**Kick-off: semi-micro freezing point osmometer**

Hospital and pharmacy laboratories need the osmolality of small water-based samples: urine, serum, infusions, eye drops. They have little to spare, so we want a bench instrument that works from 150 µl. We plan 250 a year.

**Use**
- The sample comes in a standard 1.5 ml polypropylene microtube: 10.8 mm outside under the rim, 9.0 mm bore, 39 to 40.6 mm long, the last 18 mm a cone of 11° half angle.
- Range 0 to 2000 mOsmol/kg, shown in steps of 1.
- Freezing begins within 3 minutes of pressing Start, run after run, in rooms of 10 to 35 °C.
- A tube goes on and comes off with 20 N at most.
- Whatever touches the sample must withstand water and mild detergent.
- Users wipe the outside with 70% ethanol. Spills on top must stay out of the inside.
- The sensor is what laboratories break. A workshop must be able to replace it without a whole new assembly.

**Limits**
- Housing at most 180 mm wide and 380 mm deep, without rear plugs and cables. Height at most 280 mm whenever it stands unattended, to fit under a shelf.
- At most 6 kg, so that one person can move it.
- 100 to 240 V through an IEC 60320 C14 inlet, at most 80 W. Results leave by RS-232 on a 9-pin D-sub.
- Electrical safety to IEC 61010-1.

**Knocks**
- 50 N down on top of the instrument over the sample during a run.
- 50 N sideways on anything that stands up from the top.
- 60 N from pushing in the mains plug.

**Money**
Build cost at most €900. Tooling for the whole product at most €10,000, because 250 a year won't pay back more. Processes and suppliers are open.

**Design reasoning**

**What 150 µl and three minutes ask for**

One osmol per kilogram lowers water's freezing point by 1.858 K, so 2000 mOsmol/kg freezes at −3.7 °C and one step on the display is 1.9 mK. The sample has to be supercooled well below that, started on command, and read on the plateau that follows. I plan to hold the cold part at −16 °C and start the ice at −8 °C.

In this tube 150 µl stands about 10 mm deep. Sensor and stirrer must both work in that depth, in tubes whose lengths differ by 1.6 mm.

**Cooling a block instead of a bath**

A quarter-litre cold bath would take 250 g x 3.5 J/gK x 36 K = 31 kJ from 20 °C to −16 °C. In 3 minutes that is 175 W of cooling, against 80 W at the plug. A small aluminium block on Peltier modules needs far less, and can also thaw the sample by reversing the current.

The block's own mass sets the time. A plain 30 x 30 x 23 mm block weighs 56 g. I make it a 5 mm plate with a 13 mm tower round the tube's cone, about 25 g: 25 x 0.9 x 36 = 810 J. The cavity runs on past the tube's tip, so the cone bears and carries the heat.

In a 35 °C room the sink reaches about 53 °C, so the modules span nearly 70 K. That is close to what one module manages with no heat to pump, so I stack two. They run in series on 12 V: at their rated points 2.6 + 1.4 ohm gives 3 A, and I wire for 3.7 A.

**Getting the heat out**

The sink takes about 12 V x 3.7 A = 44 W plus some 8 W from the block. Its fins, legs and base offer 0.074 m² to the fan's air. At an assumed 40 W/m²K that is an 18 K rise. A 70 °C cut-out on the sink and a 60 °C one on the block lie in series with the modules.

An 80 mm fan sits under the sink in a folded steel box. It draws room air through the floor, and the air leaves at the rear. Above the sink, rigid foam in a closed casing keeps damp air off the cold parts. Two screws with disc springs press the stack at about 0.8 MPa; insulating bushes keep the screws from warming the block.

**One line from front to back**

The cooler's box is 132 mm wide, and the 65 W supply, lying flat, takes at least 62 mm. Side by side they need 194 mm, and 180 is allowed. So panel, cooler, control board and supply stand in a row, in a housing 160 x 340 mm.

**A loose head that the tube itself lines up**

Sensor and stirrer must enter the tube, and the tube must enter the well. A head on a guided arm would have to meet the 11.1 mm bore of the well's collar within 0.15 mm all round, and needs a column and a slide. I choose a loose head on a cable. The user pushes the tube onto it and lowers both, and the tube's cone centres and carries the head. Its feet stay at least 1.2 mm clear of the deck.

Between runs the feet stand in 3 mm seats on four acetal columns, 30.5 mm high. The tube's tip then hangs in a hole in the deck. The parked head tops out at 249 mm.

**Probe, wire and tube mouth**

A stainless adapter enters the tube. Its O-ring, 1.5 mm cord in a 6.35 mm groove, has 1.325 mm of room in the 9 mm bore: 12% squeeze. The shoulder stops the tube and so sets the depth. The glass thermistor's bead sits 6 mm above the tip of a 39 mm tube and 7.6 mm above that of a 40.6 mm one, under liquid in both.

A 0.6 mm spring wire, driven by a flat DC motor, starts the ice. Its kinked tip scrapes the tube wall once a turn, bent aside by 0.5 mm in the short tube and 0.2 mm in the long one. With 40 mm free, that is 0.03 to 0.01 N. It passes the probe with 0.8 mm to spare.

**Sheet metal outside, very few tools**

A moulded housing would spend the tooling money several times over. Chassis and cooler box are laser-cut and folded from 1.52 mm galvanised steel, and the cover is a punched and folded U of 1.21 mm steel, powder-coated. Sheet of 2 mm throughout would add about 1.6 kg and break the 6 kg limit.

The bezel has pockets on both faces, so it is milled from ABS plate and painted. The casing is sintered nylon. Only the small head cap, with 1.6 mm walls and 3° of draft, gets an injection mould; the keypad foil needs a simple hot-forming plate. The sink is sawn from an extrusion, which needs a die; columns, collar, adapter and coupling are turned from bar.

**Keeping liquid out and mains in**

The keypad is one polyester foil over six switches. The 2.66 mm aluminium deck covers every hole in the cover's top but the well's, on a foam seal squeezed from 0.5 to 0.35 mm. Its nuts are blind, so it comes off for cleaning while the housing stays shut. Round the collar, a foam gasket squeezed by 30% closes both housing and cold chamber.

Inlet, switch, supply, fan, display and sockets are bought. The earth wire has its own chassis stud, and a strap runs from there to the cover.

**Order of assembly**

1. Clinch parts, feet, rear sockets, supply and control board go into the chassis, with the wiring between them.
2. The bezel is built up with window, foil, bracket and panel board, then screwed on.
3. The cooler is stacked on its box, cased, potted round its leads and screwed to the floor.
4. The other harnesses are laid, the cover is earthed and closed, and the deck goes on with its columns.
5. The head is built: adapter with probe, feet, motor, wire, cable, cap.
6. Earth and insulation are tested, and the instrument is calibrated.

**Check against the brief**

- Sample of 150 µl: met. Bead and wire tip lie at least 2.5 mm under the surface in both tube lengths.
- Range and steps: to be tested.
- Freezing within 3 minutes: to be tested. I estimate 100 s at 23 °C and 143 s run after run at 35 °C.
- Tube force: to be tested; estimated 12 to 13 N at its peak.
- Sample contact: met, with polypropylene, glass and stainless steel only.
- Ethanol and spills: to be tested. The 0.3 mm seam between cover and bezel has no seal in the model, and needs one first.
- Sensor replaceable: met. Probe and adapter are one spare part, but the motor must come off first and two wires be resoldered.
- Size: met, 160 mm wide, about 343 mm deep over the rear fittings, 249 mm high with the head parked, within 180, 380 and 280 mm.
- Mass: met, about 5.1 kg of the 6 allowed. Cover 1.6, chassis and cooler box 1.75, sink 0.46, the rest about 1.3.
- Power: met. 12 V x 4.2 A at 85% efficiency is 59 W; I rate it at 70 W, against a limit of 80 W.
- Mains inlet and RS-232 port: met, with a C14 inlet, a 100 to 240 V supply and a 9-pin D-sub.
- IEC 61010-1: to be tested.
- 50 N down: to be tested. It adds only 0.06 MPa to the modules, but the tube carries it and may stick in the cone. The pull that frees it must be worked out before release: if it exceeds the O-ring's grip, the tube stays behind, and the head needs a stop that takes the push off the tube.
- 50 N sideways: met by the columns, missed by the head. At a column's top it makes 50 x 30.5 / 8 = 191 N in the M3 screw, under 6 MPa in the acetal thread, which shears at over 50 MPa. The head stands loose, and such a push knocks it off its columns. Before release, the head needs a catch that holds it against this push, on the columns and in the well. A push at the cap's top acts up to 37 mm above the feet's tips and tips the head over feet that bear 21 mm from its middle, so a catch in the middle must hold 50 x 37 / 21 = 88 N. Still to be worked out is how it does so in the well without pressing on the tube, which carries the head up to 1.6 mm higher or lower, and how it lets go easily for every sample. The model doesn't have this catch yet.
- 60 N on the inlet: met. Spread over 100 mm of the 1.52 mm bend, 60 N x 64 mm / 38.5 mm³ makes about 100 MPa at the foot of the rear panel; such steel yields at 140 MPa or more.
- Cost and tooling: not costed. Folded sheet, the milled bezel, the sintered casing and the loose head serve them. Quotes must still show €900 for the build, and €10,000 for mould, forming plate and die.

Still open: the wire's passage vents the tube but lets vapour into the head, so the solder joints of probe and motor need a sealing coat.

Trade-offs I accept: a parked 40.6 mm tube clears the deck seal by only 0.4 mm. The ledge behind the display window is 1 mm thick.

design.py (build123d, millimetres) builds the pieces and their assembly, and ends with product, the parts list, where each made piece names the folder of its shop programs. Its other words: bodies: what moves as one, the first standing still; joins: how the copies of a body hold; joints: a tree, each at 0 in the pose drawn; after: joints that move first; holds_by: the pair that keeps a setting, or hand, or load; loose: taken away before the rest moves; stops: copies that meet at the end of a range; loops: pins that close a linkage; springs: their two ends; order: each copy with the way it comes from, and how far; show: about six seconds of the product at work; comes_out: pulls right out; tube: a soft hose that may be pinched shut; bends: pressed aside as the other moves; in_place: wound, tied or threaded where it sits; yearly: how many are made in a year; spec: the ratings, loads, sizes and flows of such a product; harnesses: wires and cables with their ends, holds and runs, cut to length; fills: oil, gas, sand, potting or vacuum in a vessel, not drawn. Part 1 of 2:

FILE: design.py
"""Semi-micro freezing point osmometer: a Peltier-cooled well, and a loose head with probe and stirring wire."""
from math import asin, cos, degrees, radians, sin, tan

from build123d import *


def grid(xs, ys):
    return [(x, y) for y in ys for x in xs]


def both(half, middle=0):
    return (middle - half, middle + half)


# Fastener holes
M3, M3_CLEAR, CLINCH_HOLE, INSERT_HOLE, STUD_HOLE = 3, 3.4, 4.2, 4, 4
M2, M2_CORE, M2_CLEAR = 2, 1.6, 2.3
SUNK_HEAD = 6.72  # ISO 10642 M3

# Cover
WIDTH, TOP, DEPTH, CORNER = 160, 182, 340, 6
COVER_T, SEAM, SEAM_GAP, SKIRT_Z = 1.21, 10, 0.3, 7
DIMPLE_D, DIMPLE_H, DIMPLE_Z, DIMPLE_YS = 9, 3.5, 29.5, (42, 175, 308)
DIMPLE_HOLE, COVER_EARTH = 4, (-28, 292)

# Bezel, keypad and display
BEZEL_T, BEZEL_Z, BEZEL_EDGE = 12, 4, 2
SPIGOT_IN, INSERT_DEPTH = 1.6, 5.5
FIELD, FIELD_R, FIELD_Z, FIELD_DEPTH = (145, 76), 3, 137.5, 3.5
VIEW, VIEW_R, VIEW_Z = (94, 16), 1.5, 157.5
WINDOW, WINDOW_R, WINDOW_T, WINDOW_PLAY = (101, 23), 3.5, 1.5, 0.3
OPENING, LCD_POCKET, LCD_POCKET_DEPTH, POCKET_R = (96, 18), (112, 31), 6, 3.5
FOIL_T, FOIL_PLAY = 0.254, 0.3  # 10 mil film
KEY, KEY_H, KEY_R, KEY_Z, KEY_PITCH = 15, 0.5, 1, 126, 18.3
KEY_XS = [(k - 2.5) * KEY_PITCH for k in range(6)]
KEY_HOLE, KEY_TRAVEL, KEY_PRELOAD = 9, 0.3, 0.1
BOARD_T, BOARD_R, PANEL, PANEL_Z, PANEL_GAP = 1.6, 2, (138, 70), 142.5, 7
PANEL_SCREWS = grid((-46, 0, 46), [113]) + grid(both(64), [VIEW_Z])
LCD, LCD_FRAME, LCD_GAP, LCD_HEADER_X = (118, 36), (108, 27, 8), 2.5, -55.5  # 24 x 2 module
LCD_SCREWS = grid(both(56.5), both(15.5, VIEW_Z))
BRACKET_SCREWS, BRACKET_EAR, BRACKET_YS = grid(both(67), [170]), 12, (26, 60)  # tie the bezel's top to the cover
PANEL_Y = BEZEL_T + PANEL_GAP

# Deck and parking columns
DECK, DECK_T, DECK_Y = (80, 261), 2.66, 172.5
WELL_HOLE, PARK_HOLE = 16, 8  # round the well's collar, and for the tip of the parked tube
DECK_SEAL_T, DECK_SEAL_GAP, DECK_SEAL_IN = 0.5, 0.35, 0.5  # drawn free, sunk into the deck
DECK_SCREWS = grid([0], (52, 191, 293))
WELL_Y, PARK = 124, 104
COLUMN_D, COLUMN_H, COLUMN_EDGE = 16, 30.5, 0.5
SEAT_D, SEAT_DEPTH, COLUMN_THREAD = 8, 3, 8.5  # the seat takes the head's foot past its chamfer
DECK_Z = TOP + DECK_SEAL_GAP
DECK_TOP = DECK_Z + DECK_T

# Measuring head, about the tube's axis and the underside of the base
CAP, CAP_H, CAP_R, CAP_EDGE, CAP_DRAFT, CAP_UP, HEAD_Y = (53, 82), 25.5, 5.5, 4, 3, 0.2, 18
CAP_WALL, BOSS_D, BOSS_R, BOSS_TAPER, PILOT_D, PILOT_LEAD = 1.6, 5.4, 0.4, 0.18, 2.4, 0.3
FOOT_D, FOOT_H, FOOT_TIP, FOOT_GAP = 7, 11, 1.5, 1.2  # in the well the tube's cone carries the head, and the feet stay clear
THREAD_DEPTH = 7  # blind M3 holes
FEET = grid(both(19), both(30, HEAD_Y))
CAP_SCREWS = [(0, -16)] + grid(both(10), [50])
BASE, BASE_R, BASE_T = (48.8, 77.8), 3.5, 4
ADAPTER_SEAT, SEAT_PLAY, SHOULDER_D, SHOULDER_T, SHOULDER_PLAY = 10, 0.04, 20, 2, 0.4
ADAPTER_SCREWS = grid(both(5.5), [-5.5])  # fit one way only, with the wire's hole under the motor
NOSE_D, NOSE_L, NOSE_BORE, NOSE_HOLLOW = 8.7, 16, 6.5, 9  # guides the 9 mm bore of a 1.5 ml microtube
GROOVE_D, GROOVE_Z, GROOVE_W = 6.35, -4.5, 2  # the tube squeezes the O-ring by 12%
RING_D, RING_CORD, NOSE_LEAD, SEAT_LEAD = 6.5, 1.5, (0.5, 1.2), (0.3, 0.5)
PROBE_X, PROBE_D, PROBE_HOLE, PROBE_TAIL, BEAD_UP = 0.5, 1.6, 1.7, 4.5, 6
WIRE_X, WIRE_D, WIRE_HOLE, WIRE_KINK, WIRE_BEND, WIRE_THROW = -1.7, 0.6, 1.5, 8, 3, 0.5
WIRE_PRESS = 0.5  # how far the tube's wall bends the tip aside, 0.2 in a tube of 40.6
COUPLING_D, COUPLING_L, COUPLING_Z, SET_SCREW_IN = 9, 7.2, 6.2, 1.8
SET_SCREW_L, SET_SCREW_DOG, SET_THREADS, SET_RUNOUT = 4, 1.25, (3.7, 4.3), 0.6  # M2 with a dog point, in blind holes
SHAFT_D, SHAFT_DEPTH, BORE_PLAY = 2, 3.5, 0.05
MOTOR_D, MOTOR_H, MOTOR_BOSS, MOTOR_SCREWS = 24.4, 8.5, 6.2, both(8.5)
PLATE, PLATE_T, PLATE_HOLE, POST_H, POSTS = (41, 14), 0.91, 3.2, 10, both(16.5)
CABLE_D, CABLE_Z, NOTCH, CLIP_BORE, CLIP_AT = 3.8, 7.4, 4.6, 3.5, (-7, 42)
LIFT, TUBE_PULL = 70, 36
HEAD_Z = DECK_TOP + FOOT_GAP + FOOT_H
PLATE_Z = BASE_T + POST_H
COLUMNS = [(x, WELL_Y + PARK + y) for x, y in FEET]

# 1.5 ml microtube
TUBE_D, TUBE_L, TUBE_WALL, CONE_L, CONE_ANGLE, TIP_R = 10.8, 39, 0.9, 18, 11, 2.3
SLOPE = tan(radians(CONE_ANGLE))
WIRE_REACH = -WIRE_X + WIRE_THROW + WIRE_D / 2 - WIRE_PRESS  # the tube's inner radius where the tip scrapes it
WIRE_TIP = CONE_L - TUBE_L - (TUBE_D / 2 - TUBE_WALL / cos(radians(CONE_ANGLE)) - WIRE_REACH) / SLOPE
WIRE_TOP = COUPLING_Z + COUPLING_L - SHAFT_DEPTH
WIRE_LEG = WIRE_THROW / sin(radians(WIRE_KINK))
WIRE_SHANK = WIRE_TOP - WIRE_TIP - WIRE_LEG * cos(radians(WIRE_KINK))

# Cooler, about the well's axis
BLOCK_FLOOR, BLOCK_T, BLOCK_H, BLOCK_BACK, EAR, EAR_R = 8, 5, 23, 19, (27, 5), 4
TOWER_D, TOWER_EDGE, CAVITY_R = 13, 0.4, 2.1  # slim, so that the block cools fast
CLAMPS, BUSH_HOLE, SENSOR_HOLE, SENSOR_DEPTH = both(21), 4.6, 3.1, 16
PELTIER, LOWER_T, UPPER_T, LEADS, LEAD_D, LEAD_END = 30, 3.2, 3.8, both(10), 1.6, 33
BLOCK_CUTOUT_AT, CUTOUT_LEADS, SENSOR_D = (-13, 14.5), both(1, 2.25), 3
COLLAR_D, COLLAR_GRIP, COLLAR_PROUD, COLLAR_SPIGOT, COLLAR_BORE, COLLAR_LEAD, COLLAR_PRESS = 20, 3, 0.5, 14, 11.1, (0.9, 2.5), 0.1
GASKET_D, GASKET_BORE, GASKET_T, GASKET_SUNK = 30, 13.5, 8, 1.4  # drawn free, sunk into both its seats
FOAM, FOAM_H, FOAM_R, FOAM_POCKET, FOAM_POCKET_H, FOAM_BORE = (72, 52), 30, 6, (57, 39), 19, 20.4
SURROUND_T, SURROUND_GAP = 9.5, 24
LEAD_SLOT, LEAD_SLOTS = 5, [(LEADS[0], 7.5), (0, 13), (LEADS[1], 18.5)]  # x and height
CASING_WALL, CASING_PLAY, CASING_EAR, CASING_SCREWS = 2, 0.3, (10, 4), both(43)
SINK, SINK_H, SINK_BASE, SINK_LEG, SINK_FOOT = (96, 86), 45, 10, 4, 11
FINS, FIN_PITCH, FIN_T, FIN_H = 12, 7, 1.8, 30
SINK_SCREWS, CUTOUT_AT, CUTOUT_L = grid(both(54), both(30)), (22, 36), 19
FAN, FAN_T, FAN_HOLE, FAN_SCREWS = 80, 25, 76, grid(both(35.75), both(35.75))  # 80 mm fan
BLOCK_Z = HEAD_Z - TUBE_L - BLOCK_FLOOR
SINK_TOP = BLOCK_Z - LOWER_T - UPPER_T
STAND_TOP = SINK_TOP - SINK_H
CASING_TOP = SINK_TOP + FOAM_H + CASING_WALL
COLLAR_Z = BLOCK_Z + BLOCK_H - COLLAR_GRIP
COLLAR_SEAT, COLLAR_H = CASING_TOP - COLLAR_Z, DECK_TOP + COLLAR_PROUD - COLLAR_Z

# Chassis and cooler stand
SHEET, BEND, FLOOR_Z = 1.52, 1.6, 6
FLOOR_HALF, SIDE_TOP, SIDE_YS, FRONT_TOP, REAR_Y, REAR_Z, REAR_PLAY = 70, 40, (18, 332), 62, 338, 14, 0.5
REAR_TAB, TAB_END, TAB_RELIEF = 24, 286, (2, 4)  # ties the rear panel's top to the cover
BEZEL_SCREWS = grid(both(50), (28, 54))
RUBBER_FEET = grid(both(58), (36, 308))
STAND, STAND_FOOT, STAND_RELIEF, STAND_HEM, STAND_SCREWS = (132, 94), 15, 3.5, 0.8, grid(both(50), both(56))
CORNER_GAP, CORNER_RELIEF = 0.5, 5  # the stand's walls meet at its corners, between the bends
GROMMET_HOLE, GROMMET_BORE, GROMMET_AT = 14, 11, (15, 52)
TIE_SLOT, TIE_BAR, TIE_Z, TIE_XS, TIE_YS = (2.5, 6), 4, 80, {"sensor": -14, "peltier": 45}, both(30)
VENT, VENT_PITCH = (4, 32), 8
FLOOR_VENTS = grid([k * VENT_PITCH for k in range(-7, 8)], both(19, WELL_Y))
REAR_VENTS = grid([k * VENT_PITCH for k in range(-3, 9)], (115, 153))
CONTROL, CONTROL_Y, CONTROL_UP, CONTROL_SCREWS = (132, 78), 226, 10, grid((-61, 0, 61), both(34))
SUPPLY, SUPPLY_Y, SUPPLY_SCREWS = (103, 62, 37), 301, grid(both(36), both(22))
SUPPLY_HEADER, SUPPLY_HEADER_X = (8.5, 16, 18), 46  # JST VH
INLET_AT, INLET_HOLE, INLET_DEPTH = (48, 72), (27.5, 31.5), 20  # IEC 60320 C14 with fuse drawer
INLET_TABS, TAB_L = {"L": (-7, -6), "N": (7, -6), "PE": (0, 9)}, 7
SWITCH_AT, SWITCH_HOLE, SWITCH_DEPTH, SWITCH_TABS, ROCK = (12, 72), (13, 19.3), 11, both(3.5), 24
EARTH_AT, EARTH_TIER, EARTH_TAB = (-14, 72), 4.7, (6.6, 10)  # a tier is ring, washer and nut
SERIAL_AT, SERIAL_HOLE, SERIAL_DEPTH, SERIAL_POSTS = (-50, 72), (18.8, 11), 5, both(12.5)  # D-sub 9
SOCKET_AT, SOCKET_HOLE, SOCKET_FLATS, SOCKET_H, SOCKET_DEPTH, PLUG_L = (-50, 122), 16.2, 15, 4, 12, 40  # M12 socket with an M16 body
FLOOR_TOP = FLOOR_Z + SHEET
SIDE_X = WIDTH / 2 - COVER_T - DIMPLE_H
CEILING = TOP - COVER_T
REAR_HALF, REAR_TOP = WIDTH / 2 - COVER_T - REAR_PLAY, CEILING - REAR_PLAY

# Inside of the mains switch, about the rocker's pivot
ROCKER_HALF, ROCKER_UNDER, ROCKER_PIN, SWITCH_PLAY = 7, 1.5, (2, 12), 0.1
SWITCH_FLANGE, ROCKER_ROOM, BLADE_ROOM, SWITCH_FLOOR = (15, 21, 2), (10.2, 17.2), 10.6, 9.2
GUIDE_D, GUIDE_L, PLUNGER_D, PLUNGER_L, PLUNGER_TRAVEL = 4.8, 4, 3.4, 5.5, 0.6
SPRING_WIRE, SPRING_D, SPRING_FREE, SPRING_RATE, SPRING_SEAT = 0.4, 2.4, 9.5, 3, 1.8  # rate in N/mm
BLADE_W, BLADE_T, BLADE_WING, VEE, VEE_H, BLADE_DEPTH = 4.8, 0.5, 4.4, 45, 2, 8
CRADLE, CONTACT_D, CONTACT_H, CONTACT_ARM = (0.8, 2.4, 2), 1.8, 2, 3.4
NOSE_UP = (PLUNGER_D + BLADE_T) / 2 / sin(radians(VEE))  # the plunger's nose in the blade's vee, above the blade's pivot
BLADE_TILT = degrees(asin(BLADE_DEPTH * sin(radians(ROCK / 2)) / NOSE_UP)) - ROCK / 2
PLUNGER_REACH = NOSE_UP * sin(radians(BLADE_TILT)) / sin(radians(ROCK / 2))
GUIDE = Rot(X=-ROCK / 2)
BLADE_ON, BLADE_OFF = (Pos(Z=-BLADE_DEPTH) * Rot(X=tilt) for tilt in both(BLADE_TILT))

ON = (Align.CENTER, Align.CENTER, Align.MIN)
UNDER = (Align.CENTER, Align.CENTER, Align.MAX)
UP, DOWN, FORE, AFT = (0, 0, 1), (0, 0, -1), (0, -1, 0), (0, 1, 0)


def upright(y):
    """The plane at this y, drawn in x and z; it faces the front."""
    return Plane.XZ.offset(-y)


def bent_section(*middle_line):
    with BuildSketch() as section:
        with BuildLine():
            FilletPolyline(*middle_line, radius=BEND + SHEET / 2)
        trace(line_width=SHEET)
    return section.sketch


def turned(*points):
    with BuildPart() as part:
        with BuildSketch(Plane.XZ):
            Polygon(*points, align=None)
        revolve(axis=Axis.Z)
    return part.part


def tube_shape(inset, tip_r, height):
    """The microtube's cone with a round tip, up from the tube's own tip, and inset from its outside."""
    r, angle = TUBE_D / 2 - inset, radians(CONE_ANGLE)
    knee = CONE_L + inset * tan(angle / 2)
    centre = knee - r / SLOPE + tip_r / sin(angle)
    touch = (tip_r * cos(angle), centre - tip_r * sin(angle))
    with BuildPart() as part:
        with BuildSketch(Plane.XZ):
            with BuildLine():
                RadiusArc((0, centre - tip_r), touch, -tip_r)
                Polyline(touch, (r, knee), (r, height), (0, height), (0, centre - tip_r))
            make_face()
        revolve(axis=Axis.Z)
    return part.part


# ---------------------------------------------------------------- housing

def floor_holes():
    with BuildSketch() as holes:
        with Locations(FLOOR_VENTS):
            SlotOverall(VENT[1], VENT[0], rotation=90)
        with Locations([(x, WELL_Y + y) for x, y in STAND_SCREWS] + [(x, SUPPLY_Y + y) for x, y in SUPPLY_SCREWS]):
            Circle(M3_CLEAR / 2)
        with Locations([(x, CONTROL_Y + y) for x, y in CONTROL_SCREWS]):
            Circle(CLINCH_HOLE / 2)
    return holes.sketch


def socket_outline(play):
    """Its two flats keep the head's socket from turning with the plug."""
    with BuildSketch() as outline:
        Circle((SOCKET_HOLE - play) / 2)
        Rectangle(SOCKET_FLATS - play, 2 * SOCKET_HOLE, mode=Mode.INTERSECT)
    return outline.sketch


def rear_panel():
    with BuildSketch() as panel:
        with Locations((0, (REAR_Z + REAR_TOP) / 2)):
            RectangleRounded(2 * REAR_HALF, REAR_TOP - REAR_Z, CORNER - COVER_T)
        with Locations((0, REAR_TOP)):
            Rectangle(REAR_TAB + 2 * TAB_RELIEF[0], 2 * TAB_RELIEF[1], mode=Mode.SUBTRACT)
        with Locations(REAR_VENTS):
            SlotOverall(VENT[1], VENT[0], rotation=90, mode=Mode.SUBTRACT)
        for at, size in ((INLET_AT, INLET_HOLE), (SWITCH_AT, SWITCH_HOLE), (SERIAL_AT, SERIAL_HOLE)):
            with Locations(at):
                Rectangle(*size, mode=Mode.SUBTRACT)
        with Locations(SOCKET_AT):
            add(socket_outline(0), mode=Mode.SUBTRACT)
        for at, d in ((EARTH_AT, STUD_HOLE), *[((SERIAL_AT[0] + x, SERIAL_AT[1]), 3.1) for x in SERIAL_POSTS]):
            with Locations(at):
                Circle(d / 2, mode=Mode.SUBTRACT)
    return panel.sketch


def make_chassis():
    floor, side, front, rear = FLOOR_Z + SHEET / 2, SIDE_X - SHEET / 2, BEZEL_T + SHEET / 2, REAR_Y - SHEET / 2
    tab = CEILING - SHEET / 2
    with BuildPart() as chassis:
        with BuildSketch(Plane.YZ):
            add(bent_section((front, FRONT_TOP), (front, floor), (rear, floor), (rear, REAR_Z)))
        extrude(amount=FLOOR_HALF, both=True)
        with BuildSketch(upright(SIDE_YS[1])):
            add(bent_section((-side, SIDE_TOP), (-side, floor), (side, floor), (side, SIDE_TOP)))
        extrude(amount=SIDE_YS[1] - SIDE_YS[0], dir=FORE)
        with BuildSketch(upright(REAR_Y)):
            add(rear_panel())
        extrude(amount=SHEET)
        with BuildSketch(Plane.YZ):
            add(bent_section((rear, REAR_TOP - 2 * TAB_RELIEF[1]), (rear, tab), (TAB_END, tab)))
        extrude(amount=REAR_TAB / 2, both=True)
        with Locations((*DECK_SCREWS[2], CEILING)):
            Hole(CLINCH_HOLE / 2, SHEET)
        with BuildSketch():
            add(floor_holes())
        extrude(amount=FLOOR_TOP, mode=Mode.SUBTRACT)
        with BuildSketch(upright(BEZEL_T)), Locations(BEZEL_SCREWS):
            Circle(M3_CLEAR / 2)
        extrude(amount=-SHEET, mode=Mode.SUBTRACT)
        with BuildSketch(Plane.YZ), Locations(grid(DIMPLE_YS, [DIMPLE_Z])):
            Circle(CLINCH_HOLE / 2)
        extrude(amount=SIDE_X, both=True, mode=Mode.SUBTRACT)
    return chassis.part


COVER_HOLES = {M3_CLEAR: DECK_SCREWS[::2], STUD_HOLE: [COVER_EARTH], CLINCH_HOLE: [DECK_SCREWS[1]], WELL_HOLE: [(0, WELL_Y)]}


def make_cover():
    def dimples(inset):
        return [Plane((s * (WIDTH / 2 - inset), y, DIMPLE_Z), z_dir=(-s, 0, 0)) for s in (-1, 1) for y in DIMPLE_YS]

    with BuildPart() as cover:
        with BuildSketch(upright(DEPTH)):
            RectangleRounded(WIDTH, 2 * TOP, CORNER)
            RectangleRounded(WIDTH - 2 * COVER_T, 2 * CEILING, CORNER - COVER_T, mode=Mode.SUBTRACT)
        extrude(amount=DEPTH - SEAM - SEAM_GAP)
        split(bisect_by=Plane.XY.offset(SKIRT_Z))
        with Locations(dimples(COVER_T)):
            Cone(DIMPLE_D / 2 + DIMPLE_H, DIMPLE_D / 2, DIMPLE_H, align=ON)
        with Locations(dimples(0)):
            Cone(DIMPLE_D / 2 + DIMPLE_H, DIMPLE_D / 2, DIMPLE_H, align=ON, mode=Mode.SUBTRACT)
            Hole(DIMPLE_HOLE / 2, DIMPLE_H + COVER_T)
        with BuildSketch(Plane.XY.offset(TOP)):
            for d, places in COVER_HOLES.items():
                with Locations(places):
                    Circle(d / 2)
        extrude(amount=-COVER_T, mode=Mode.SUBTRACT)
    return cover.part


INSERTS = BEZEL_SCREWS + PANEL_SCREWS + BRACKET_SCREWS


def make_bezel():
    """Back on z = 0; y is the height above the bench."""
    middle, size = (0, (BEZEL_Z + TOP) / 2), (WIDTH, TOP - BEZEL_Z)
    with BuildPart() as bezel:
        with BuildSketch(Plane.XY.offset(BEZEL_T)), Locations(middle):
            RectangleRounded(*size, CORNER)
        extrude(amount=-SEAM)
        fillet(bezel.edges().group_by(Axis.Z)[-1], BEZEL_EDGE)
        with BuildSketch(), Locations(middle):
            RectangleRounded(size[0] - 2 * SPIGOT_IN, size[1] - 2 * SPIGOT_IN, CORNER - SPIGOT_IN)
        extrude(amount=BEZEL_T - SEAM)
        for y, pocket, r, depth in ((FIELD_Z, FIELD, FIELD_R, FIELD_DEPTH), (VIEW_Z, WINDOW, WINDOW_R, FIELD_DEPTH + WINDOW_T), (VIEW_Z, OPENING, FIELD_R, BEZEL_T)):
            with Locations((0, y, BEZEL_T)) as place, BuildSketch(*place.locations):
                RectangleRounded(*pocket, r)
            extrude(amount=-depth, mode=Mode.SUBTRACT)
        with BuildSketch(), Locations((0, VIEW_Z)):
            RectangleRounded(*LCD_POCKET, POCKET_R)
        extrude(amount=LCD_POCKET_DEPTH, mode=Mode.SUBTRACT)
        with Locations(grid(KEY_XS, [KEY_Z])):
            Hole(KEY_HOLE / 2)
        with Locations(INSERTS):
            Hole(INSERT_HOLE / 2, INSERT_DEPTH)
    return bezel.part


def bracket_top():
    half = [(BRACKET_SCREWS[1][0] + BRACKET_EAR / 2, y) for y in (BEZEL_T + BEND + 2 * SHEET, BRACKET_YS[0])] + [(REAR_TAB / 2, BRACKET_YS[1])]
    with BuildSketch() as top:
        Polygon(*half, *[(-x, y) for x, y in reversed(half)], align=None)
        with Locations(DECK_SCREWS[0]):
            Circle(CLINCH_HOLE / 2, mode=Mode.SUBTRACT)
    return top.sketch


def make_bezel_bracket():
    """Reaches over the panel board, from two ears on the bezel to the deck's front screw."""
    front, top = BEZEL_T + SHEET / 2, CEILING - SHEET / 2
    with BuildPart() as bracket:
        with BuildSketch(Plane.XY.offset(CEILING)):
            add(bracket_top())
        extrude(amount=-SHEET)
        for x, z in BRACKET_SCREWS:
            with BuildSketch(Plane.YZ.offset(x)):
                add(bent_section((front, z - BRACKET_EAR / 2), (front, top), (BRACKET_YS[0], top)))
            extrude(amount=BRACKET_EAR / 2, both=True)
        with BuildSketch(upright(BEZEL_T)), Locations(BRACKET_SCREWS):
            Circle(M3_CLEAR / 2)
        extrude(amount=-SHEET, mode=Mode.SUBTRACT)
    return bracket.part


def key_domes(z):
    with BuildPart() as domes:
        with BuildSketch(Plane.XY.offset(z)), Locations(grid(KEY_XS, [KEY_Z - FIELD_Z])):
            RectangleRounded(KEY + KEY_H, KEY + KEY_H, KEY_R + KEY_H)
        extrude(amount=KEY_H, taper=45)
    return domes.part


def foil_outline():
    with BuildSketch() as outline:
        RectangleRounded(FIELD[0] - 2 * FOIL_PLAY, FIELD[1] - 2 * FOIL_PLAY, FIELD_R)
        with Locations((0, VIEW_Z - FIELD_Z)):
            RectangleRounded(*VIEW, VIEW_R, mode=Mode.SUBTRACT)
    return outline.sketch


def make_keypad_foil():
    with BuildPart() as foil:
        extrude(foil_outline(), FOIL_T)
        add(key_domes(FOIL_T))
        add(key_domes(0), mode=Mode.SUBTRACT)
    return foil.part


def make_window():
    with BuildPart() as window:
        with BuildSketch():
            RectangleRounded(WINDOW[0] - 2 * WINDOW_PLAY, WINDOW[1] - 2 * WINDOW_PLAY, WINDOW_R)
        extrude(amount=WINDOW_T)
    return window.part


def deck_outline(inset, *holes):
    with BuildSketch() as outline:
        with Locations((0, DECK_Y)):
            RectangleRounded(DECK[0] - 2 * inset, DECK[1] - 2 * inset, 1)
        for places, d in (([(0, WELL_Y)], WELL_HOLE), *holes):
            with Locations(places):
                Circle(d / 2, mode=Mode.SUBTRACT)
    return outline.sketch


def deck_blank():
    return deck_outline(0, ([(0, WELL_Y + PARK)], PARK_HOLE))


def make_deck():
    """Carries the columns, and comes off from above for cleaning."""
    with BuildPart() as deck:
        extrude(deck_blank(), DECK_T)
        with Locations([Plane((x, y, 0), z_dir=DOWN) for x, y in COLUMNS] + [Plane((x, y, DECK_T)) for x, y in DECK_SCREWS]):
            CounterSinkHole(M3_CLEAR / 2, SUNK_HEAD / 2, counter_sink_angle=90)
    return deck.part


def make_deck_seal():
    """Sticks to the cover, and the deck squeezes it by 30%."""
    with BuildPart() as seal:
        extrude(deck_outline(DECK_SEAL_IN, (DECK_SCREWS, M3_CLEAR)), DECK_SEAL_T)
    return seal.part


def make_column():
    with BuildPart() as column:
        Cylinder(COLUMN_D / 2, COLUMN_H, align=ON)
        chamfer(column.edges().group_by(Axis.Z)[-1], COLUMN_EDGE)
        with Locations((0, 0, COLUMN_H)):
            Hole(SEAT_D / 2, SEAT_DEPTH)
        Hole(M3 / 2, COLUMN_THREAD)
    return column.part


def board(size, holes):
    with BuildPart() as pcb:
        with BuildSketch():
            RectangleRounded(*size, BOARD_R)
            for places, d in holes:
                with Locations(places):
                    Circle(d / 2, mode=Mode.SUBTRACT)
        extrude(amount=BOARD_T)
    return pcb.part


def make_panel_board():
    return board(PANEL, [([(x, z - PANEL_Z) for x, z in places], d) for places, d in ((PANEL_SCREWS, 3.2), (LCD_SCREWS, 2.7))])


def make_control_board():
    return board(CONTROL, [(CONTROL_SCREWS, 3.2)])


# ---------------------------------------------------------------- cooler

def stand_top_holes():
    with BuildSketch() as holes:
        Circle(FAN_HOLE / 2)
        with Locations(FAN_SCREWS + SINK_SCREWS):
            Circle(CLINCH_HOLE / 2)
    return holes.sketch


def stand_leg_holes():
    """In x and z: the fan lead's grommet, and a bar between two slots for each cable tie."""
    with BuildSketch() as holes:
        with Locations(GROMMET_AT):
            Circle(GROMMET_HOLE / 2)
        with Locations(grid(TIE_XS.values(), [TIE_Z])), GridLocations(TIE_BAR + TIE_SLOT[0], 0, 2, 1):
            Rectangle(*TIE_SLOT)
    return holes.sketch


def stand_side_holes():
    """In y and z: the ties of the panel's harness."""
    with BuildSketch() as holes, Locations(grid(TIE_YS, [TIE_Z])), GridLocations(0, TIE_BAR + TIE_SLOT[0], 1, 2):
        Rectangle(*TIE_SLOT, rotation=90)
    return holes.sketch


def make_stand():
    """A box, open below, that carries fan and sink: the fan draws its air through the floor."""
    foot, top, hem, toe = FLOOR_TOP + SHEET / 2, STAND_TOP - SHEET / 2, FLOOR_TOP + STAND_HEM, STAND[1] / 2 + STAND_FOOT
    side, leg = ((size - SHEET) / 2 for size in STAND)
    with BuildPart() as stand:
        with BuildSketch(Plane.YZ):
            add(bent_section((-toe, foot), (-leg, foot), (-leg, top), (leg, top), (leg, foot), (toe, foot)))
        extrude(amount=STAND[0] / 2 - STAND_RELIEF, both=True)
        with BuildSketch(Plane.XZ):
            add(bent_section((-side, hem), (-side, top), (side, top), (side, hem)))
        extrude(amount=STAND[1] / 2 - STAND_RELIEF, both=True)
        with Locations([(0, y, FLOOR_TOP + CORNER_RELIEF) for y in both(leg)]):
            Box(STAND[0], SHEET, STAND_TOP - FLOOR_TOP - 2 * CORNER_RELIEF, align=ON)
        with Locations([(x, 0, hem) for x in both(side)]):
            Box(SHEET, STAND[1] - 2 * (SHEET + CORNER_GAP), STAND_TOP - hem - CORNER_RELIEF, align=ON)
        with BuildSketch(Plane.XY.offset(STAND_TOP)):
            add(stand_top_holes())
        extrude(amount=-SHEET, mode=Mode.SUBTRACT)
        with Locations(STAND_SCREWS):
            Hole(CLINCH_HOLE / 2)
        with BuildSketch(upright(STAND[1] / 2)):
            add(stand_leg_holes())
        extrude(amount=SHEET, mode=Mode.SUBTRACT)
        with BuildSketch(Plane.YZ.offset(-STAND[0] / 2)):
            add(stand_side_holes())
        extrude(amount=SHEET, mode=Mode.SUBTRACT)
    return stand.part


def sink_outline():
    """The extrusion's section in x and z, its top face at z = 0."""
    edge, toe = SINK[0] / 2, SINK[0] / 2 + SINK_FOOT
    half = [(edge, 0), (edge, SINK_LEG - SINK_H), (toe, SINK_LEG - SINK_H), (toe, -SINK_H), (edge - SINK_LEG, -SINK_H), (edge - SINK_LEG, -SINK_BASE)]
    for k in range(FINS // 2, 0, -1):
        inner, outer = both(FIN_T / 2, (k - 0.5) * FIN_PITCH)
        half += [(outer, -SINK_BASE), (outer, -SINK_BASE - FIN_H), (inner, -SINK_BASE - FIN_H), (inner, -SINK_BASE)]
    return (half + [(-x, z) for x, z in reversed(half)])[::-1]


SINK_TAPS = grid(CLAMPS + CASING_SCREWS, [0]) + [CUTOUT_AT]


def make_heat_sink():
    with BuildPart() as sink:
        with BuildSketch(Plane.XZ):
            Polygon(*sink_outline(), align=None)
        extrude(amount=SINK[1] / 2, both=True)
        with Locations(SINK_SCREWS):
            Hole(M3_CLEAR / 2)
        with Locations(SINK_TAPS):
            Hole(M3 / 2, THREAD_DEPTH)
    return sink.part


def block_outline():
    half = [(PELTIER / 2, -PELTIER / 2), (EAR[0], -EAR[1]), EAR, (PELTIER / 2, BLOCK_BACK)]
    with BuildSketch() as outline:
        Polygon(*half, *[(-x, y) for x, y in reversed(half)], align=None)
        fillet(outline.vertices(), EAR_R)
    return outline.sketch


def make_cooling_block():
    """The cavity is the cone of a 1.5 ml microtube; it runs on past the tip, so that the cone bears."""
    with BuildPart() as block:
        extrude(block_outline(), BLOCK_T)
        Cylinder(TOWER_D / 2, BLOCK_H, align=ON)
        chamfer(block.edges().group_by(Axis.Z)[-1], TOWER_EDGE)
        with Locations((0, 0, BLOCK_FLOOR)):
            add(tube_shape(0, CAVITY_R, BLOCK_H), mode=Mode.SUBTRACT)
        with Locations(grid(CLAMPS, [0])):
            Hole(BUSH_HOLE / 2)
        with Locations(BLOCK_CUTOUT_AT):
            Hole(M3 / 2)
        with Locations(Plane((0, BLOCK_BACK, BLOCK_T / 2), z_dir=AFT)):
            Hole(SENSOR_HOLE / 2, SENSOR_DEPTH)
    return block.part


def make_well_collar():
    """Rises through the deck, guides a 1.5 ml microtube into the block, and keeps the cold off the housing."""
    with BuildPart() as collar:
        Cylinder(COLLAR_D / 2, COLLAR_SEAT, align=ON)
        Cylinder(COLLAR_SPIGOT / 2, COLLAR_H, align=ON)
        Hole((TOWER_D - COLLAR_PRESS) / 2, COLLAR_GRIP)
        Hole(COLLAR_BORE / 2)
        with Locations((0, 0, COLLAR_H)):
            Cone(COLLAR_BORE / 2, COLLAR_BORE / 2 + COLLAR_LEAD[0], COLLAR_LEAD[1], align=UNDER, mode=Mode.SUBTRACT)
    return collar.part


def make_gasket():
    """Lies on the casing and the collar's shoulder alike, and the cover squeezes it by 30%: it shuts both cold chamber and housing."""
    with BuildPart() as gasket:
        Cylinder(GASKET_D / 2, GASKET_T, align=ON)
        Hole(GASKET_BORE / 2)
    return gasket.part


def make_surround():
    """Centres the modules, and fills the gap between the cold block and the warm sink; the block squeezes it by a quarter."""
    with BuildPart() as surround:
        with BuildSketch():
            RectangleRounded(FOAM_POCKET[0] - 0.6, FOAM_POCKET[1] - 0.6, FOAM_R)
            Rectangle(PELTIER, PELTIER, mode=Mode.SUBTRACT)
            Rectangle(SURROUND_GAP, FOAM[1], align=(Align.CENTER, Align.MIN), mode=Mode.SUBTRACT)
            with Locations(grid(CLAMPS, [0])):
                Circle(3.75, mode=Mode.SUBTRACT)
        extrude(amount=SURROUND_T)
    return surround.part


def lead_slots():
    with BuildPart() as slots:
        for x, height in LEAD_SLOTS:
            with Locations((x, 0)):
                Box(LEAD_SLOT, LEAD_END, height, align=(Align.CENTER, Align.MIN, Align.MIN))
    return slots.part


def lead_window():
    with BuildPart() as window:
        with Locations((0, FOAM[1] / 2)):
            Box(2 * LEADS[1] + LEAD_SLOT, CASING_PLAY + CASING_WALL, LEAD_SLOTS[2][1], align=(Align.CENTER, Align.MIN, Align.MIN))
    return window.part


def make_lead_seal():
    """Soft potting resin, run in round the leads, fills the casing's window and the foam's slots."""
    block = LOWER_T + UPPER_T
    leads = grid(LEADS, (LOWER_T / 2, block - UPPER_T / 2)) + [(LEADS[1], block + BLOCK_T + z) for z in CUTOUT_LEADS]
    with BuildPart() as seal:
        add(lead_slots())
        with Locations((0, FOAM_POCKET[1] / 2)):
            Box(FOAM[0], (FOAM[1] - FOAM_POCKET[1]) / 2, FOAM_H, align=(Align.CENTER, Align.MIN, Align.MIN), mode=Mode.INTERSECT)
        add(lead_window())
        with BuildSketch(upright(LEAD_END)):
            for places, d in ((leads, LEAD_D), ([(0, block + BLOCK_T / 2)], SENSOR_D)):
                with Locations(places):
                    Circle(d / 2)
        extrude(amount=LEAD_END, mode=Mode.SUBTRACT)
    return seal.part


def make_insulation():
    with BuildPart() as foam:
        with BuildSketch():
            RectangleRounded(*FOAM, FOAM_R)
        extrude(amount=FOAM_H)
        with BuildSketch():
            RectangleRounded(*FOAM_POCKET, FOAM_R)
        extrude(amount=FOAM_POCKET_H, mode=Mode.SUBTRACT)
        Hole(FOAM_BORE / 2)
        add(lead_slots(), mode=Mode.SUBTRACT)
    return foam.part


def make_casing():
    def outline(more):
        RectangleRounded(FOAM[0] + 2 * more, FOAM[1] + 2 * more, FOAM_R + more)

    with BuildPart() as casing:
        with BuildSketch():
            outline(CASING_PLAY + CASING_WALL)
        extrude(amount=FOAM_H + CASING_WALL)
        fillet(casing.edges().group_by(Axis.Z)[-1], CASING_WALL)
        with BuildSketch():
            SlotCenterToCenter(2 * CASING_SCREWS[1], CASING_EAR[0])
        extrude(amount=CASING_EAR[1])
        with BuildSketch():
            outline(CASING_PLAY)
        extrude(amount=FOAM_H, mode=Mode.SUBTRACT)
        Hole(COLLAR_D / 2 + 0.6)
        with Locations(grid(CASING_SCREWS, [0])):
            Hole(M3_CLEAR / 2 + 0.1)
        add(lead_window(), mode=Mode.SUBTRACT)
    return casing.part


# ---------------------------------------------------------------- measuring head

BASE_TAPS = grid([WIRE_X + x for x in POSTS], [0]) + [CLIP_AT]


def make_head_base():
    with BuildPart() as base:
        with BuildSketch(), Locations((0, HEAD_Y)):
            RectangleRounded(*BASE, BASE_R)
        extrude(amount=BASE_T)
        Hole(ADAPTER_SEAT / 2)
        Hole((SHOULDER_D + SHOULDER_PLAY) / 2, SHOULDER_T)
        with Locations(FEET + CAP_SCREWS):
            Hole(M3_CLEAR / 2)
        with Locations(ADAPTER_SCREWS):
            Hole(M2_CLEAR / 2)
        with Locations(BASE_TAPS):
            Hole(M3 / 2)
    return base.part


def cap_body(inset):
    """The cap's outside, or with the wall as inset, the room in it."""
    with BuildPart() as body:
        with BuildSketch(), Locations((0, HEAD_Y)):
            RectangleRounded(CAP[0] - 2 * inset, CAP[1] - 2 * inset, CAP_R - inset)
        extrude(amount=CAP_H - inset, taper=CAP_DRAFT)
        fillet(body.edges().group_by(Axis.Z)[-1], CAP_EDGE - inset)
    return body.part


def make_head_cap():
    ceiling, seat, cable = CAP_H - CAP_WALL, BASE_T - CAP_UP, CABLE_Z - CAP_UP
    with BuildPart() as boss:
        Cone(BOSS_D / 2, BOSS_D / 2 + BOSS_TAPER, ceiling - seat, align=UNDER)
        Cylinder(BOSS_D / 2 + 0.8, 0.2, align=ON)
        fillet(boss.edges().filter_by(GeomType.CIRCLE).filter_by_position(Axis.Z, 0, 0).sort_by(SortBy.RADIUS)[0], BOSS_R)
    with BuildPart() as cap:
        add(cap_body(0))
        add(cap_body(CAP_WALL), mode=Mode.SUBTRACT)
        with Locations([(x, y, ceiling) for x, y in CAP_SCREWS]):
            add(boss.part)
            with Locations((0, 0, CAP_WALL / 3)):  # cored into the wall, so that the top shows no sink
                Cone(PILOT_D / 2, PILOT_D / 2 - BOSS_TAPER, ceiling - seat + CAP_WALL / 3, align=UNDER, mode=Mode.SUBTRACT)
            with Locations((0, 0, seat - ceiling)):
                Cone(PILOT_D / 2 + PILOT_LEAD, PILOT_D / 2 - PILOT_LEAD, 4 * PILOT_LEAD, align=ON, mode=Mode.SUBTRACT)
        with BuildSketch(upright(HEAD_Y + CAP[1] / 2)):
            with BuildLine():
                arc = CenterArc((0, cable), NOTCH / 2, CAP_DRAFT, 180 - 2 * CAP_DRAFT)
                Polyline(arc @ 1, (-NOTCH / 2 - 0.4, 0), (NOTCH / 2 + 0.4, 0), arc @ 0)
            make_face()
        extrude(amount=2 * CAP_WALL, dir=FORE, mode=Mode.SUBTRACT)
    return cap.part


def make_head_foot():
    with BuildPart() as foot:
        Cylinder(FOOT_D / 2, FOOT_H, align=UNDER)
        chamfer(foot.edges().group_by(Axis.Z)[0], FOOT_TIP)
        Hole(M3 / 2, THREAD_DEPTH)
    return foot.part


def make_adapter():
    """With the probe bonded in, it is one spare part, held by two screws."""
    seat, shoulder, nose, root = (ADAPTER_SEAT - SEAT_PLAY) / 2, SHOULDER_D / 2, NOSE_D / 2, GROOVE_D / 2
    low, high = both(GROOVE_W / 2, GROOVE_Z)
    with BuildPart() as adapter:
        add(turned((0, -NOSE_L), (nose - NOSE_LEAD[0], -NOSE_L), (nose, NOSE_LEAD[1] - NOSE_L), (nose, low), (root, low), (root, high), (nose, high), (nose, 0),
                   (shoulder, 0), (shoulder, SHOULDER_T), (seat, SHOULDER_T), (seat, BASE_T - SEAT_LEAD[1]), (seat - SEAT_LEAD[0], BASE_T), (0, BASE_T)))
        with Locations((0, 0, -NOSE_L)):
            Hole(NOSE_BORE / 2, NOSE_HOLLOW)
        for places, d in (([(PROBE_X, 0)], PROBE_HOLE), ([(WIRE_X, 0)], WIRE_HOLE), (ADAPTER_SCREWS, M2)):
            with Locations(places):
                Hole(d / 2)
    return adapter.part


def make_motor_plate():
    with BuildPart() as plate:
        with BuildSketch():
            RectangleRounded(*PLATE, 3)
            for xs, d in (([0], MOTOR_BOSS + 0.2), (MOTOR_SCREWS, M2_CLEAR), (POSTS, PLATE_HOLE)):
                with Locations(grid(xs, [0])):
                    Circle(d / 2, mode=Mode.SUBTRACT)
        extrude(amount=PLATE_T)
    return plate.part


SET_SCREW_ZS = (SET_SCREW_IN, COUPLING_L - SET_SCREW_IN)


def make_coupling():
    """The screws' holes end at the bores, so that wire and shaft are clamped against solid brass."""
    with BuildPart() as coupling:
        Cylinder(COUPLING_D / 2, COUPLING_L, align=ON)
        Hole((WIRE_D + BORE_PLAY) / 2)
        with Locations((0, 0, COUPLING_L)):
            Hole((SHAFT_D + BORE_PLAY) / 2, SHAFT_DEPTH)
        for z, depth in zip(SET_SCREW_ZS, SET_THREADS):
            with Locations(Plane((0, -COUPLING_D / 2, z), z_dir=FORE)):
                Hole(M2 / 2, depth)
                Hole(M2_CORE / 2, depth + SET_RUNOUT)
    return coupling.part


def make_stirring_wire():
    """Hangs from z = 0. The kinked tip whirls, and scrapes the tube's wall once a turn; drawn free, sunk into that wall."""
    with BuildPart() as wire:
        with BuildLine(Plane.XZ):
            FilletPolyline((0, 0), (0, -WIRE_SHANK), (-WIRE_THROW, WIRE_TIP - WIRE_TOP), radius=WIRE_BEND)
        with BuildSketch():
            Circle(WIRE_D / 2)
        sweep()
    return wire.part


# ---------------------------------------------------------------- bought parts, to usual catalogue sizes

def ring(outside, bore, height, z=0):
    with BuildPart() as part:
        with Locations((0, 0, z)):
            Cylinder(outside / 2, height, align=ON)
        Hole(bore / 2)
    return part.part


def prism(across, height, z=0):
    with BuildPart() as part:
        with BuildSketch(Plane.XY.offset(z)):
            RegularPolygon(across / 2, 6, major_radius=False)
        extrude(amount=height)
    return part.part


def make_nut(d, across, height):
    with BuildPart() as nut:
        add(prism(across, height))
        Hole(d / 2)
    return nut.part


def make_pan_screw(d, length):
    head, high = {2: (4, 1.6), 2.5: (5, 2.1), 2.9: (5.5, 2.4), 3: (5.6, 2.4)}[d]
    with BuildPart() as screw:
        Cylinder(head / 2, high, align=ON)
        fillet(screw.edges().group_by(Axis.Z)[-1], high / 2)
        Cylinder(d / 2, length, align=UNDER)
        with Locations((0, 0, high)), PolarLocations(0, 2, angular_range=180):
            Box(d, d / 4, high / 2, align=UNDER, mode=Mode.SUBTRACT)
    return screw.part


def socket_screw(head, length, key, d=M3):
    """head: its outline in r and z, from the shank to the rim of its top."""
    top = head[-1][1]
    with BuildPart() as screw:
        add(turned((0, -length), (d / 2, -length), *head, (0, top)))
        add(prism(key, 1.1, top - 1.1), mode=Mode.SUBTRACT)
    return screw.part


def make_clinch_nut():
    with BuildPart() as nut:
        add(ring(6.3, M3, 1.5))
        add(ring(CLINCH_HOLE, M3, 0.9, -0.9))
    return nut.part


def make_blind_nut():
    with BuildPart() as nut:
        add(turned((0, -0.9), (CLINCH_HOLE / 2, -0.9), (CLINCH_HOLE / 2, 0), (3.15, 0), (3.15, 3.2), (1.9, 3.2), (1.9, 9.6), (0, 9.6)))
        Hole(M3 / 2, 5.5)
    return nut.part


def make_set_screw():
    with BuildPart() as screw:
        add(socket_screw([(M2 / 2, 0)], SET_SCREW_L - SET_SCREW_DOG, 0.9, M2))
        with Locations((0, 0, -SET_SCREW_L)):
            Cylinder(0.5, SET_SCREW_DOG, align=ON)
    return screw.part


def make_bush():
    with BuildPart() as bush:
        add(ring(7.5, 3.1, 1))
        add(ring(BUSH_HOLE - 0.1, 3.1, BLOCK_T, -BLOCK_T))
    return bush.part


def make_tube():
    """Rim's top on z = 0, the lid open and pressed down by the head."""
    with BuildPart() as tube:
        Cylinder(6.5, 1.2, align=UNDER)
        with Locations((0, 0, -TUBE_L)):
            add(tube_shape(0, TIP_R, TUBE_L))
            add(tube_shape(TUBE_WALL, TIP_R - TUBE_WALL, TUBE_L), mode=Mode.SUBTRACT)
        with Locations(Location((0, 6, -0.9), (-30, 0, 0))):
            Box(4, 5, 0.5, align=(Align.CENTER, Align.MIN, Align.CENTER))
            with Locations((0, 10.5)):
                Cylinder(6, 1)
                add(ring(9, 7.5, 3))
    return tube.part


def make_probe():
    bead, r = BEAD_UP - TUBE_L, PROBE_D / 2
    with BuildPart() as probe:
        add(turned((0, bead), (0.6, bead), (0.6, bead + 6), (r, bead + 8), (r, BASE_T), (0, BASE_T)))
        with Locations((0, 0, bead)):
            Sphere(0.6)
        with Locations((0, PROBE_TAIL, BASE_T)):
            Box(2.2, PROBE_TAIL + 1, 1.6, align=(Align.CENTER, Align.MAX, Align.MIN))
    return probe.part


def make_motor():
    with BuildPart() as motor:
        Cylinder(MOTOR_D / 2, MOTOR_H, align=ON)
        Cylinder(MOTOR_BOSS / 2, 1, align=UNDER)
        Hole(SHAFT_D / 2 + 0.02, 6)
        with Locations(grid(MOTOR_SCREWS, [0])):
            Hole(1, 2.5)
    return motor.part


def make_cable_clip():
    """A P-clip that squeezes the jacket, its screw at the origin."""
    reach, up = -CLIP_AT[0], CABLE_Z - BASE_T
    with BuildPart() as clip:
        with BuildSketch(Plane.XZ):
            with Locations((reach, up)):
                Circle(up)
            with Locations((-3.5, 0)):
                Rectangle(reach + 3.5, 2, align=Align.MIN)
            with Locations((reach, up)):
                Circle(CLIP_BORE / 2, mode=Mode.SUBTRACT)
        extrude(amount=3.5, both=True)
        Hole(M3_CLEAR / 2)
    return clip.part


def make_peltier(thickness):
    with BuildPart() as module:
        Box(PELTIER, PELTIER, thickness, align=ON)
        with BuildSketch(upright(LEAD_END)), Locations(grid(LEADS, [thickness / 2])):
            Circle(LEAD_D / 2)
        extrude(amount=LEAD_END)
    return module.part


def make_cutout():
    with BuildPart() as cutout:
        Box(8, 8, 1, align=ON)
        with Locations((CUTOUT_L - 7.5, 0)):
            Box(15, 8, 4.5, align=ON)
        Hole(M3_CLEAR / 2)
    return cutout.part


def make_block_cutout():
    """Its two leads are bent to leave above those of the modules."""
    x, y = LEADS[1] - BLOCK_CUTOUT_AT[0], LEAD_END - BLOCK_CUTOUT_AT[1]
    with BuildPart() as cutout:
        add(make_cutout())
        for z in CUTOUT_LEADS:
            with BuildLine():
                FilletPolyline((CUTOUT_L, 0, z), (x, 0, z), (x, y, z), radius=3)
            with BuildSketch(Plane.YZ.offset(CUTOUT_L)), Locations((0, z)):
                Circle(LEAD_D / 2)
            sweep()
    return cutout.part


def make_fan_frame():
    """Its outlet face on z = 0."""
    with BuildPart() as frame:
        with BuildSketch():
            RectangleRounded(FAN, FAN, 4)
            Circle(FAN_HOLE / 2, mode=Mode.SUBTRACT)
            with Locations(FAN_SCREWS):
                Circle(2.15, mode=Mode.SUBTRACT)
        extrude(amount=-FAN_T)
        with PolarLocations(0, 2, angular_range=180):
            Box(FAN - 2, 3, 3, align=UNDER)
        Cylinder(16, 3, align=UNDER)
        Cylinder(4, 15, align=UNDER)
    return frame.part


def make_fan_rotor():
    with BuildPart() as rotor:
        with PolarLocations(25.5, 7), Locations((0, 0, -14)):
            Box(21, 16, 1, rotation=(50, 0, 0))
        with Locations((0, 0, -3.5)):
            Cylinder(17, 20, align=UNDER)
        Hole(4.05, 15.05)
    return rotor.part


def make_grommet():
    with BuildPart() as grommet:
        add(ring(GROMMET_HOLE + 3, GROMMET_BORE, SHEET + 3, -1.5))
        add(ring(GROMMET_HOLE + 3, GROMMET_HOLE, SHEET), mode=Mode.SUBTRACT)
    return grommet.part


def make_display():
    """The back of its board on z = 0."""
    with BuildPart() as display:
        Box(*LCD, BOARD_T, align=ON)
        with Locations((0, 0, BOARD_T)):
            Box(*LCD_FRAME, align=ON)
        with Locations((LCD_HEADER_X, 0)):
            Box(5, 20.3, LCD_GAP, align=UNDER)
        with Locations([(x, z - VIEW_Z) for x, z in LCD_SCREWS]):
            Hole(1.4)
    return display.part

def make_key_switch():
    with BuildPart() as switch:
        Box(6, 6, 3.6, align=ON)
        with Locations((0, 0, 3.6)):
            Hole(1.8, 1.6 + KEY_TRAVEL)
    return switch.part


def make_supply():
    with BuildPart() as supply:
        Box(*SUPPLY[:2], 8, align=ON)
        Box(SUPPLY[0] - 24, *SUPPLY[1:], align=ON)
        with Locations(grid(both(SUPPLY_HEADER_X), [0])):
            Box(*SUPPLY_HEADER, align=ON)
        with Locations(SUPPLY_SCREWS):
            Hole(M3 / 2, 6)
    return supply.part


def snap_in(hole, flange, depth, tabs):
    """A panel unit: the panel's face on z = 0, a barb on two sides behind the panel, 4.8 mm tabs."""
    wide, high = hole[0] - 0.2, hole[1] - 0.2
    with BuildPart() as unit:
        Box(*flange, align=ON)
        Box(wide, high, depth, align=UNDER)
        with BuildSketch(Plane.YZ):
            Polygon((-high / 2 - 0.6, -SHEET), (-high / 2, -8), (high / 2, -8), (high / 2 + 0.6, -SHEET), align=None)
        extrude(amount=3, both=True)
        with Locations([(x, y, -depth) for x, y in tabs]):
            Box(4.8, 0.8, TAB_L, align=UNDER)
    return unit.part


def make_inlet():
    with BuildPart() as inlet:
        add(snap_in(INLET_HOLE, (31, 35, 2.5), INLET_DEPTH, INLET_TABS.values()))
        with BuildSketch(Plane.XY.offset(2.5)) as mouth:
            with Locations((0, 5)):
                Rectangle(24.5, 16.5)
            chamfer(mouth.vertices().group_by(Axis.Y)[-1], 5)
        extrude(amount=-17, mode=Mode.SUBTRACT)
        for x, y, length in ((-7, 3, 12), (7, 3, 12), (0, 7, 15)):
            with Locations((x, y, -14.5)):
                Box(2, 4, length, align=ON)
        with Locations((0, -10.5, 2.5)):  # fuse drawer
            Box(24, 9, 0.8, align=ON)
    return inlet.part


def make_mains_switch():
    """One tab ends in the fixed contact, the other in the blade's rest and cradle. Two ledges, just clear of the rocker, take a hard push."""
    pressed = ROCKER_HALF * sin(radians(ROCK)) + ROCKER_UNDER * cos(radians(ROCK))
    ledges = [(side, ROCKER_ROOM[1] / 2, depth + SWITCH_PLAY) for side, depth in ((Align.MIN, ROCKER_UNDER), (Align.MAX, pressed))]
    cheeks = both((BLADE_W + CRADLE[0]) / 2 + SWITCH_PLAY)
    with BuildPart() as switch:
        add(snap_in(SWITCH_HOLE, SWITCH_FLANGE, SWITCH_DEPTH, grid([0], SWITCH_TABS)))
        for side, length, depth in ((Align.CENTER, BLADE_ROOM, SWITCH_FLOOR), *ledges):
            with Locations((0, 0, -depth)):
                Box(ROCKER_ROOM[0], length, depth + SWITCH_FLANGE[2], align=(Align.CENTER, side, Align.MIN), mode=Mode.SUBTRACT)
        with Locations(Plane.YZ):
            Hole((ROCKER_PIN[0] + SWITCH_PLAY) / 2)
        with Locations(BLADE_OFF * Pos(Y=-CONTACT_ARM), BLADE_ON * Pos(Y=CONTACT_ARM)), Locations((0, 0, VEE_H - BLADE_T / 2)):
            Cylinder(CONTACT_D / 2, CONTACT_H, align=UNDER)
        with Locations([(x, 0, -SWITCH_FLOOR) for x in cheeks]):
            Box(*CRADLE, align=ON)
        with Locations([(x, 0, -BLADE_DEPTH - BLADE_T / 2) for x in cheeks]):
            Box(CRADLE[0], BLADE_T + SWITCH_PLAY, CRADLE[2], align=ON, mode=Mode.SUBTRACT)
    return switch.part


def make_rocker():
    """Its hollow stem seats the spring, and guides the plunger."""
    with BuildPart() as rocker:
        with BuildSketch(Plane.YZ):
            Polygon((-ROCKER_HALF, -ROCKER_UNDER), (ROCKER_HALF, -ROCKER_UNDER), (ROCKER_HALF, 2.2), (0, 3), (-ROCKER_HALF, 5.2), align=None)
        extrude(amount=(ROCKER_ROOM[0] - SWITCH_PLAY) / 2, both=True)
        with Locations(Plane.YZ):
            Cylinder(ROCKER_PIN[0] / 2, ROCKER_PIN[1])
        with Locations(GUIDE):
            Cylinder(GUIDE_D / 2, GUIDE_L, align=UNDER)
            with Locations((0, 0, -GUIDE_L)):
                Hole((PLUNGER_D + SWITCH_PLAY) / 2, GUIDE_L + SPRING_SEAT)
    return rocker.part


def make_rocker_plunger():
    """A cap over the spring; the middle of its round nose at the origin."""
    with BuildPart() as plunger:
        Cylinder(PLUNGER_D / 2, PLUNGER_L, align=ON)
        Sphere(PLUNGER_D / 2)
        Cylinder((SPRING_D + SWITCH_PLAY) / 2, PLUNGER_L, align=ON, mode=Mode.SUBTRACT)
    return plunger.part


def make_contact_blade():
    """A vee with two wings, on lugs in the cradle: the plunger sits in the vee, and throws it over centre onto the contact."""
    mouth = VEE_H * tan(radians(VEE))
    with BuildPart() as blade:
        with BuildSketch(Plane.YZ):
            with BuildLine():
                Polyline((-BLADE_WING, VEE_H), (-mouth, VEE_H), (0, 0), (mouth, VEE_H), (BLADE_WING, VEE_H))
                offset(amount=BLADE_T / 2)
            make_face()
        extrude(amount=BLADE_W / 2, both=True)
        with Locations(Plane.YZ):
            Cylinder(BLADE_T / 2, BLADE_W + 2 * (CRADLE[0] + SWITCH_PLAY))
    return blade.part


def make_earth_tab():
    with BuildPart() as tab:
        Cylinder(4.5, 0.8, align=ON)
        Box(4.8, EARTH_TAB[0], 0.8, align=(Align.CENTER, Align.MIN, Align.MIN))
        with Locations((0, EARTH_TAB[0])):
            Box(4.8, 0.8, EARTH_TAB[1], align=ON)
        Hole(2.15)
    return tab.part


def make_serial_socket():
    """The face of its flange on z = 0, behind the panel."""
    with BuildPart() as socket:
        Box(30.8, 12.5, 1, align=UNDER)
        Box(18.4, 10.5, SERIAL_DEPTH, align=UNDER)
        with BuildSketch() as shell:
            Trapezoid(16.8, 7.9, 80, rotation=180)
            fillet(shell.vertices(), 2)
            with Locations(grid([2.77 * k for k in range(-2, 3)], [1.42]) + grid([2.77 * (k - 1.5) for k in range(4)], [-1.42])):
                Circle(0.55, mode=Mode.SUBTRACT)
        extrude(amount=6)
        with Locations(grid(SERIAL_POSTS, [0])):
            Hole(1.55)
    return socket.part


def make_jack_post():
    with BuildPart() as post:
        add(make_nut(2.8, 4.8, 4.8))
        Cylinder(M3 / 2, 6, align=UNDER)
    return post.part


def make_head_socket():
    with BuildPart() as socket:
        add(prism(19, SOCKET_H))
        extrude(socket_outline(0.2), -SOCKET_DEPTH)
        with Locations((0, 0, SOCKET_H)):
            Hole(6, 9)
    return socket.part


def make_head_plug():
    return turned((0, -8), (6, -8), (6, 0), (7.5, 0), (7.5, PLUG_L - 12), (4.5, PLUG_L), (0, PLUG_L))


# ---------------------------------------------------------------- assembly

def thread(male, d, pitch, start, end):
    return {"male": male, "d": d, "pitch": pitch, "from": start, "to": end}
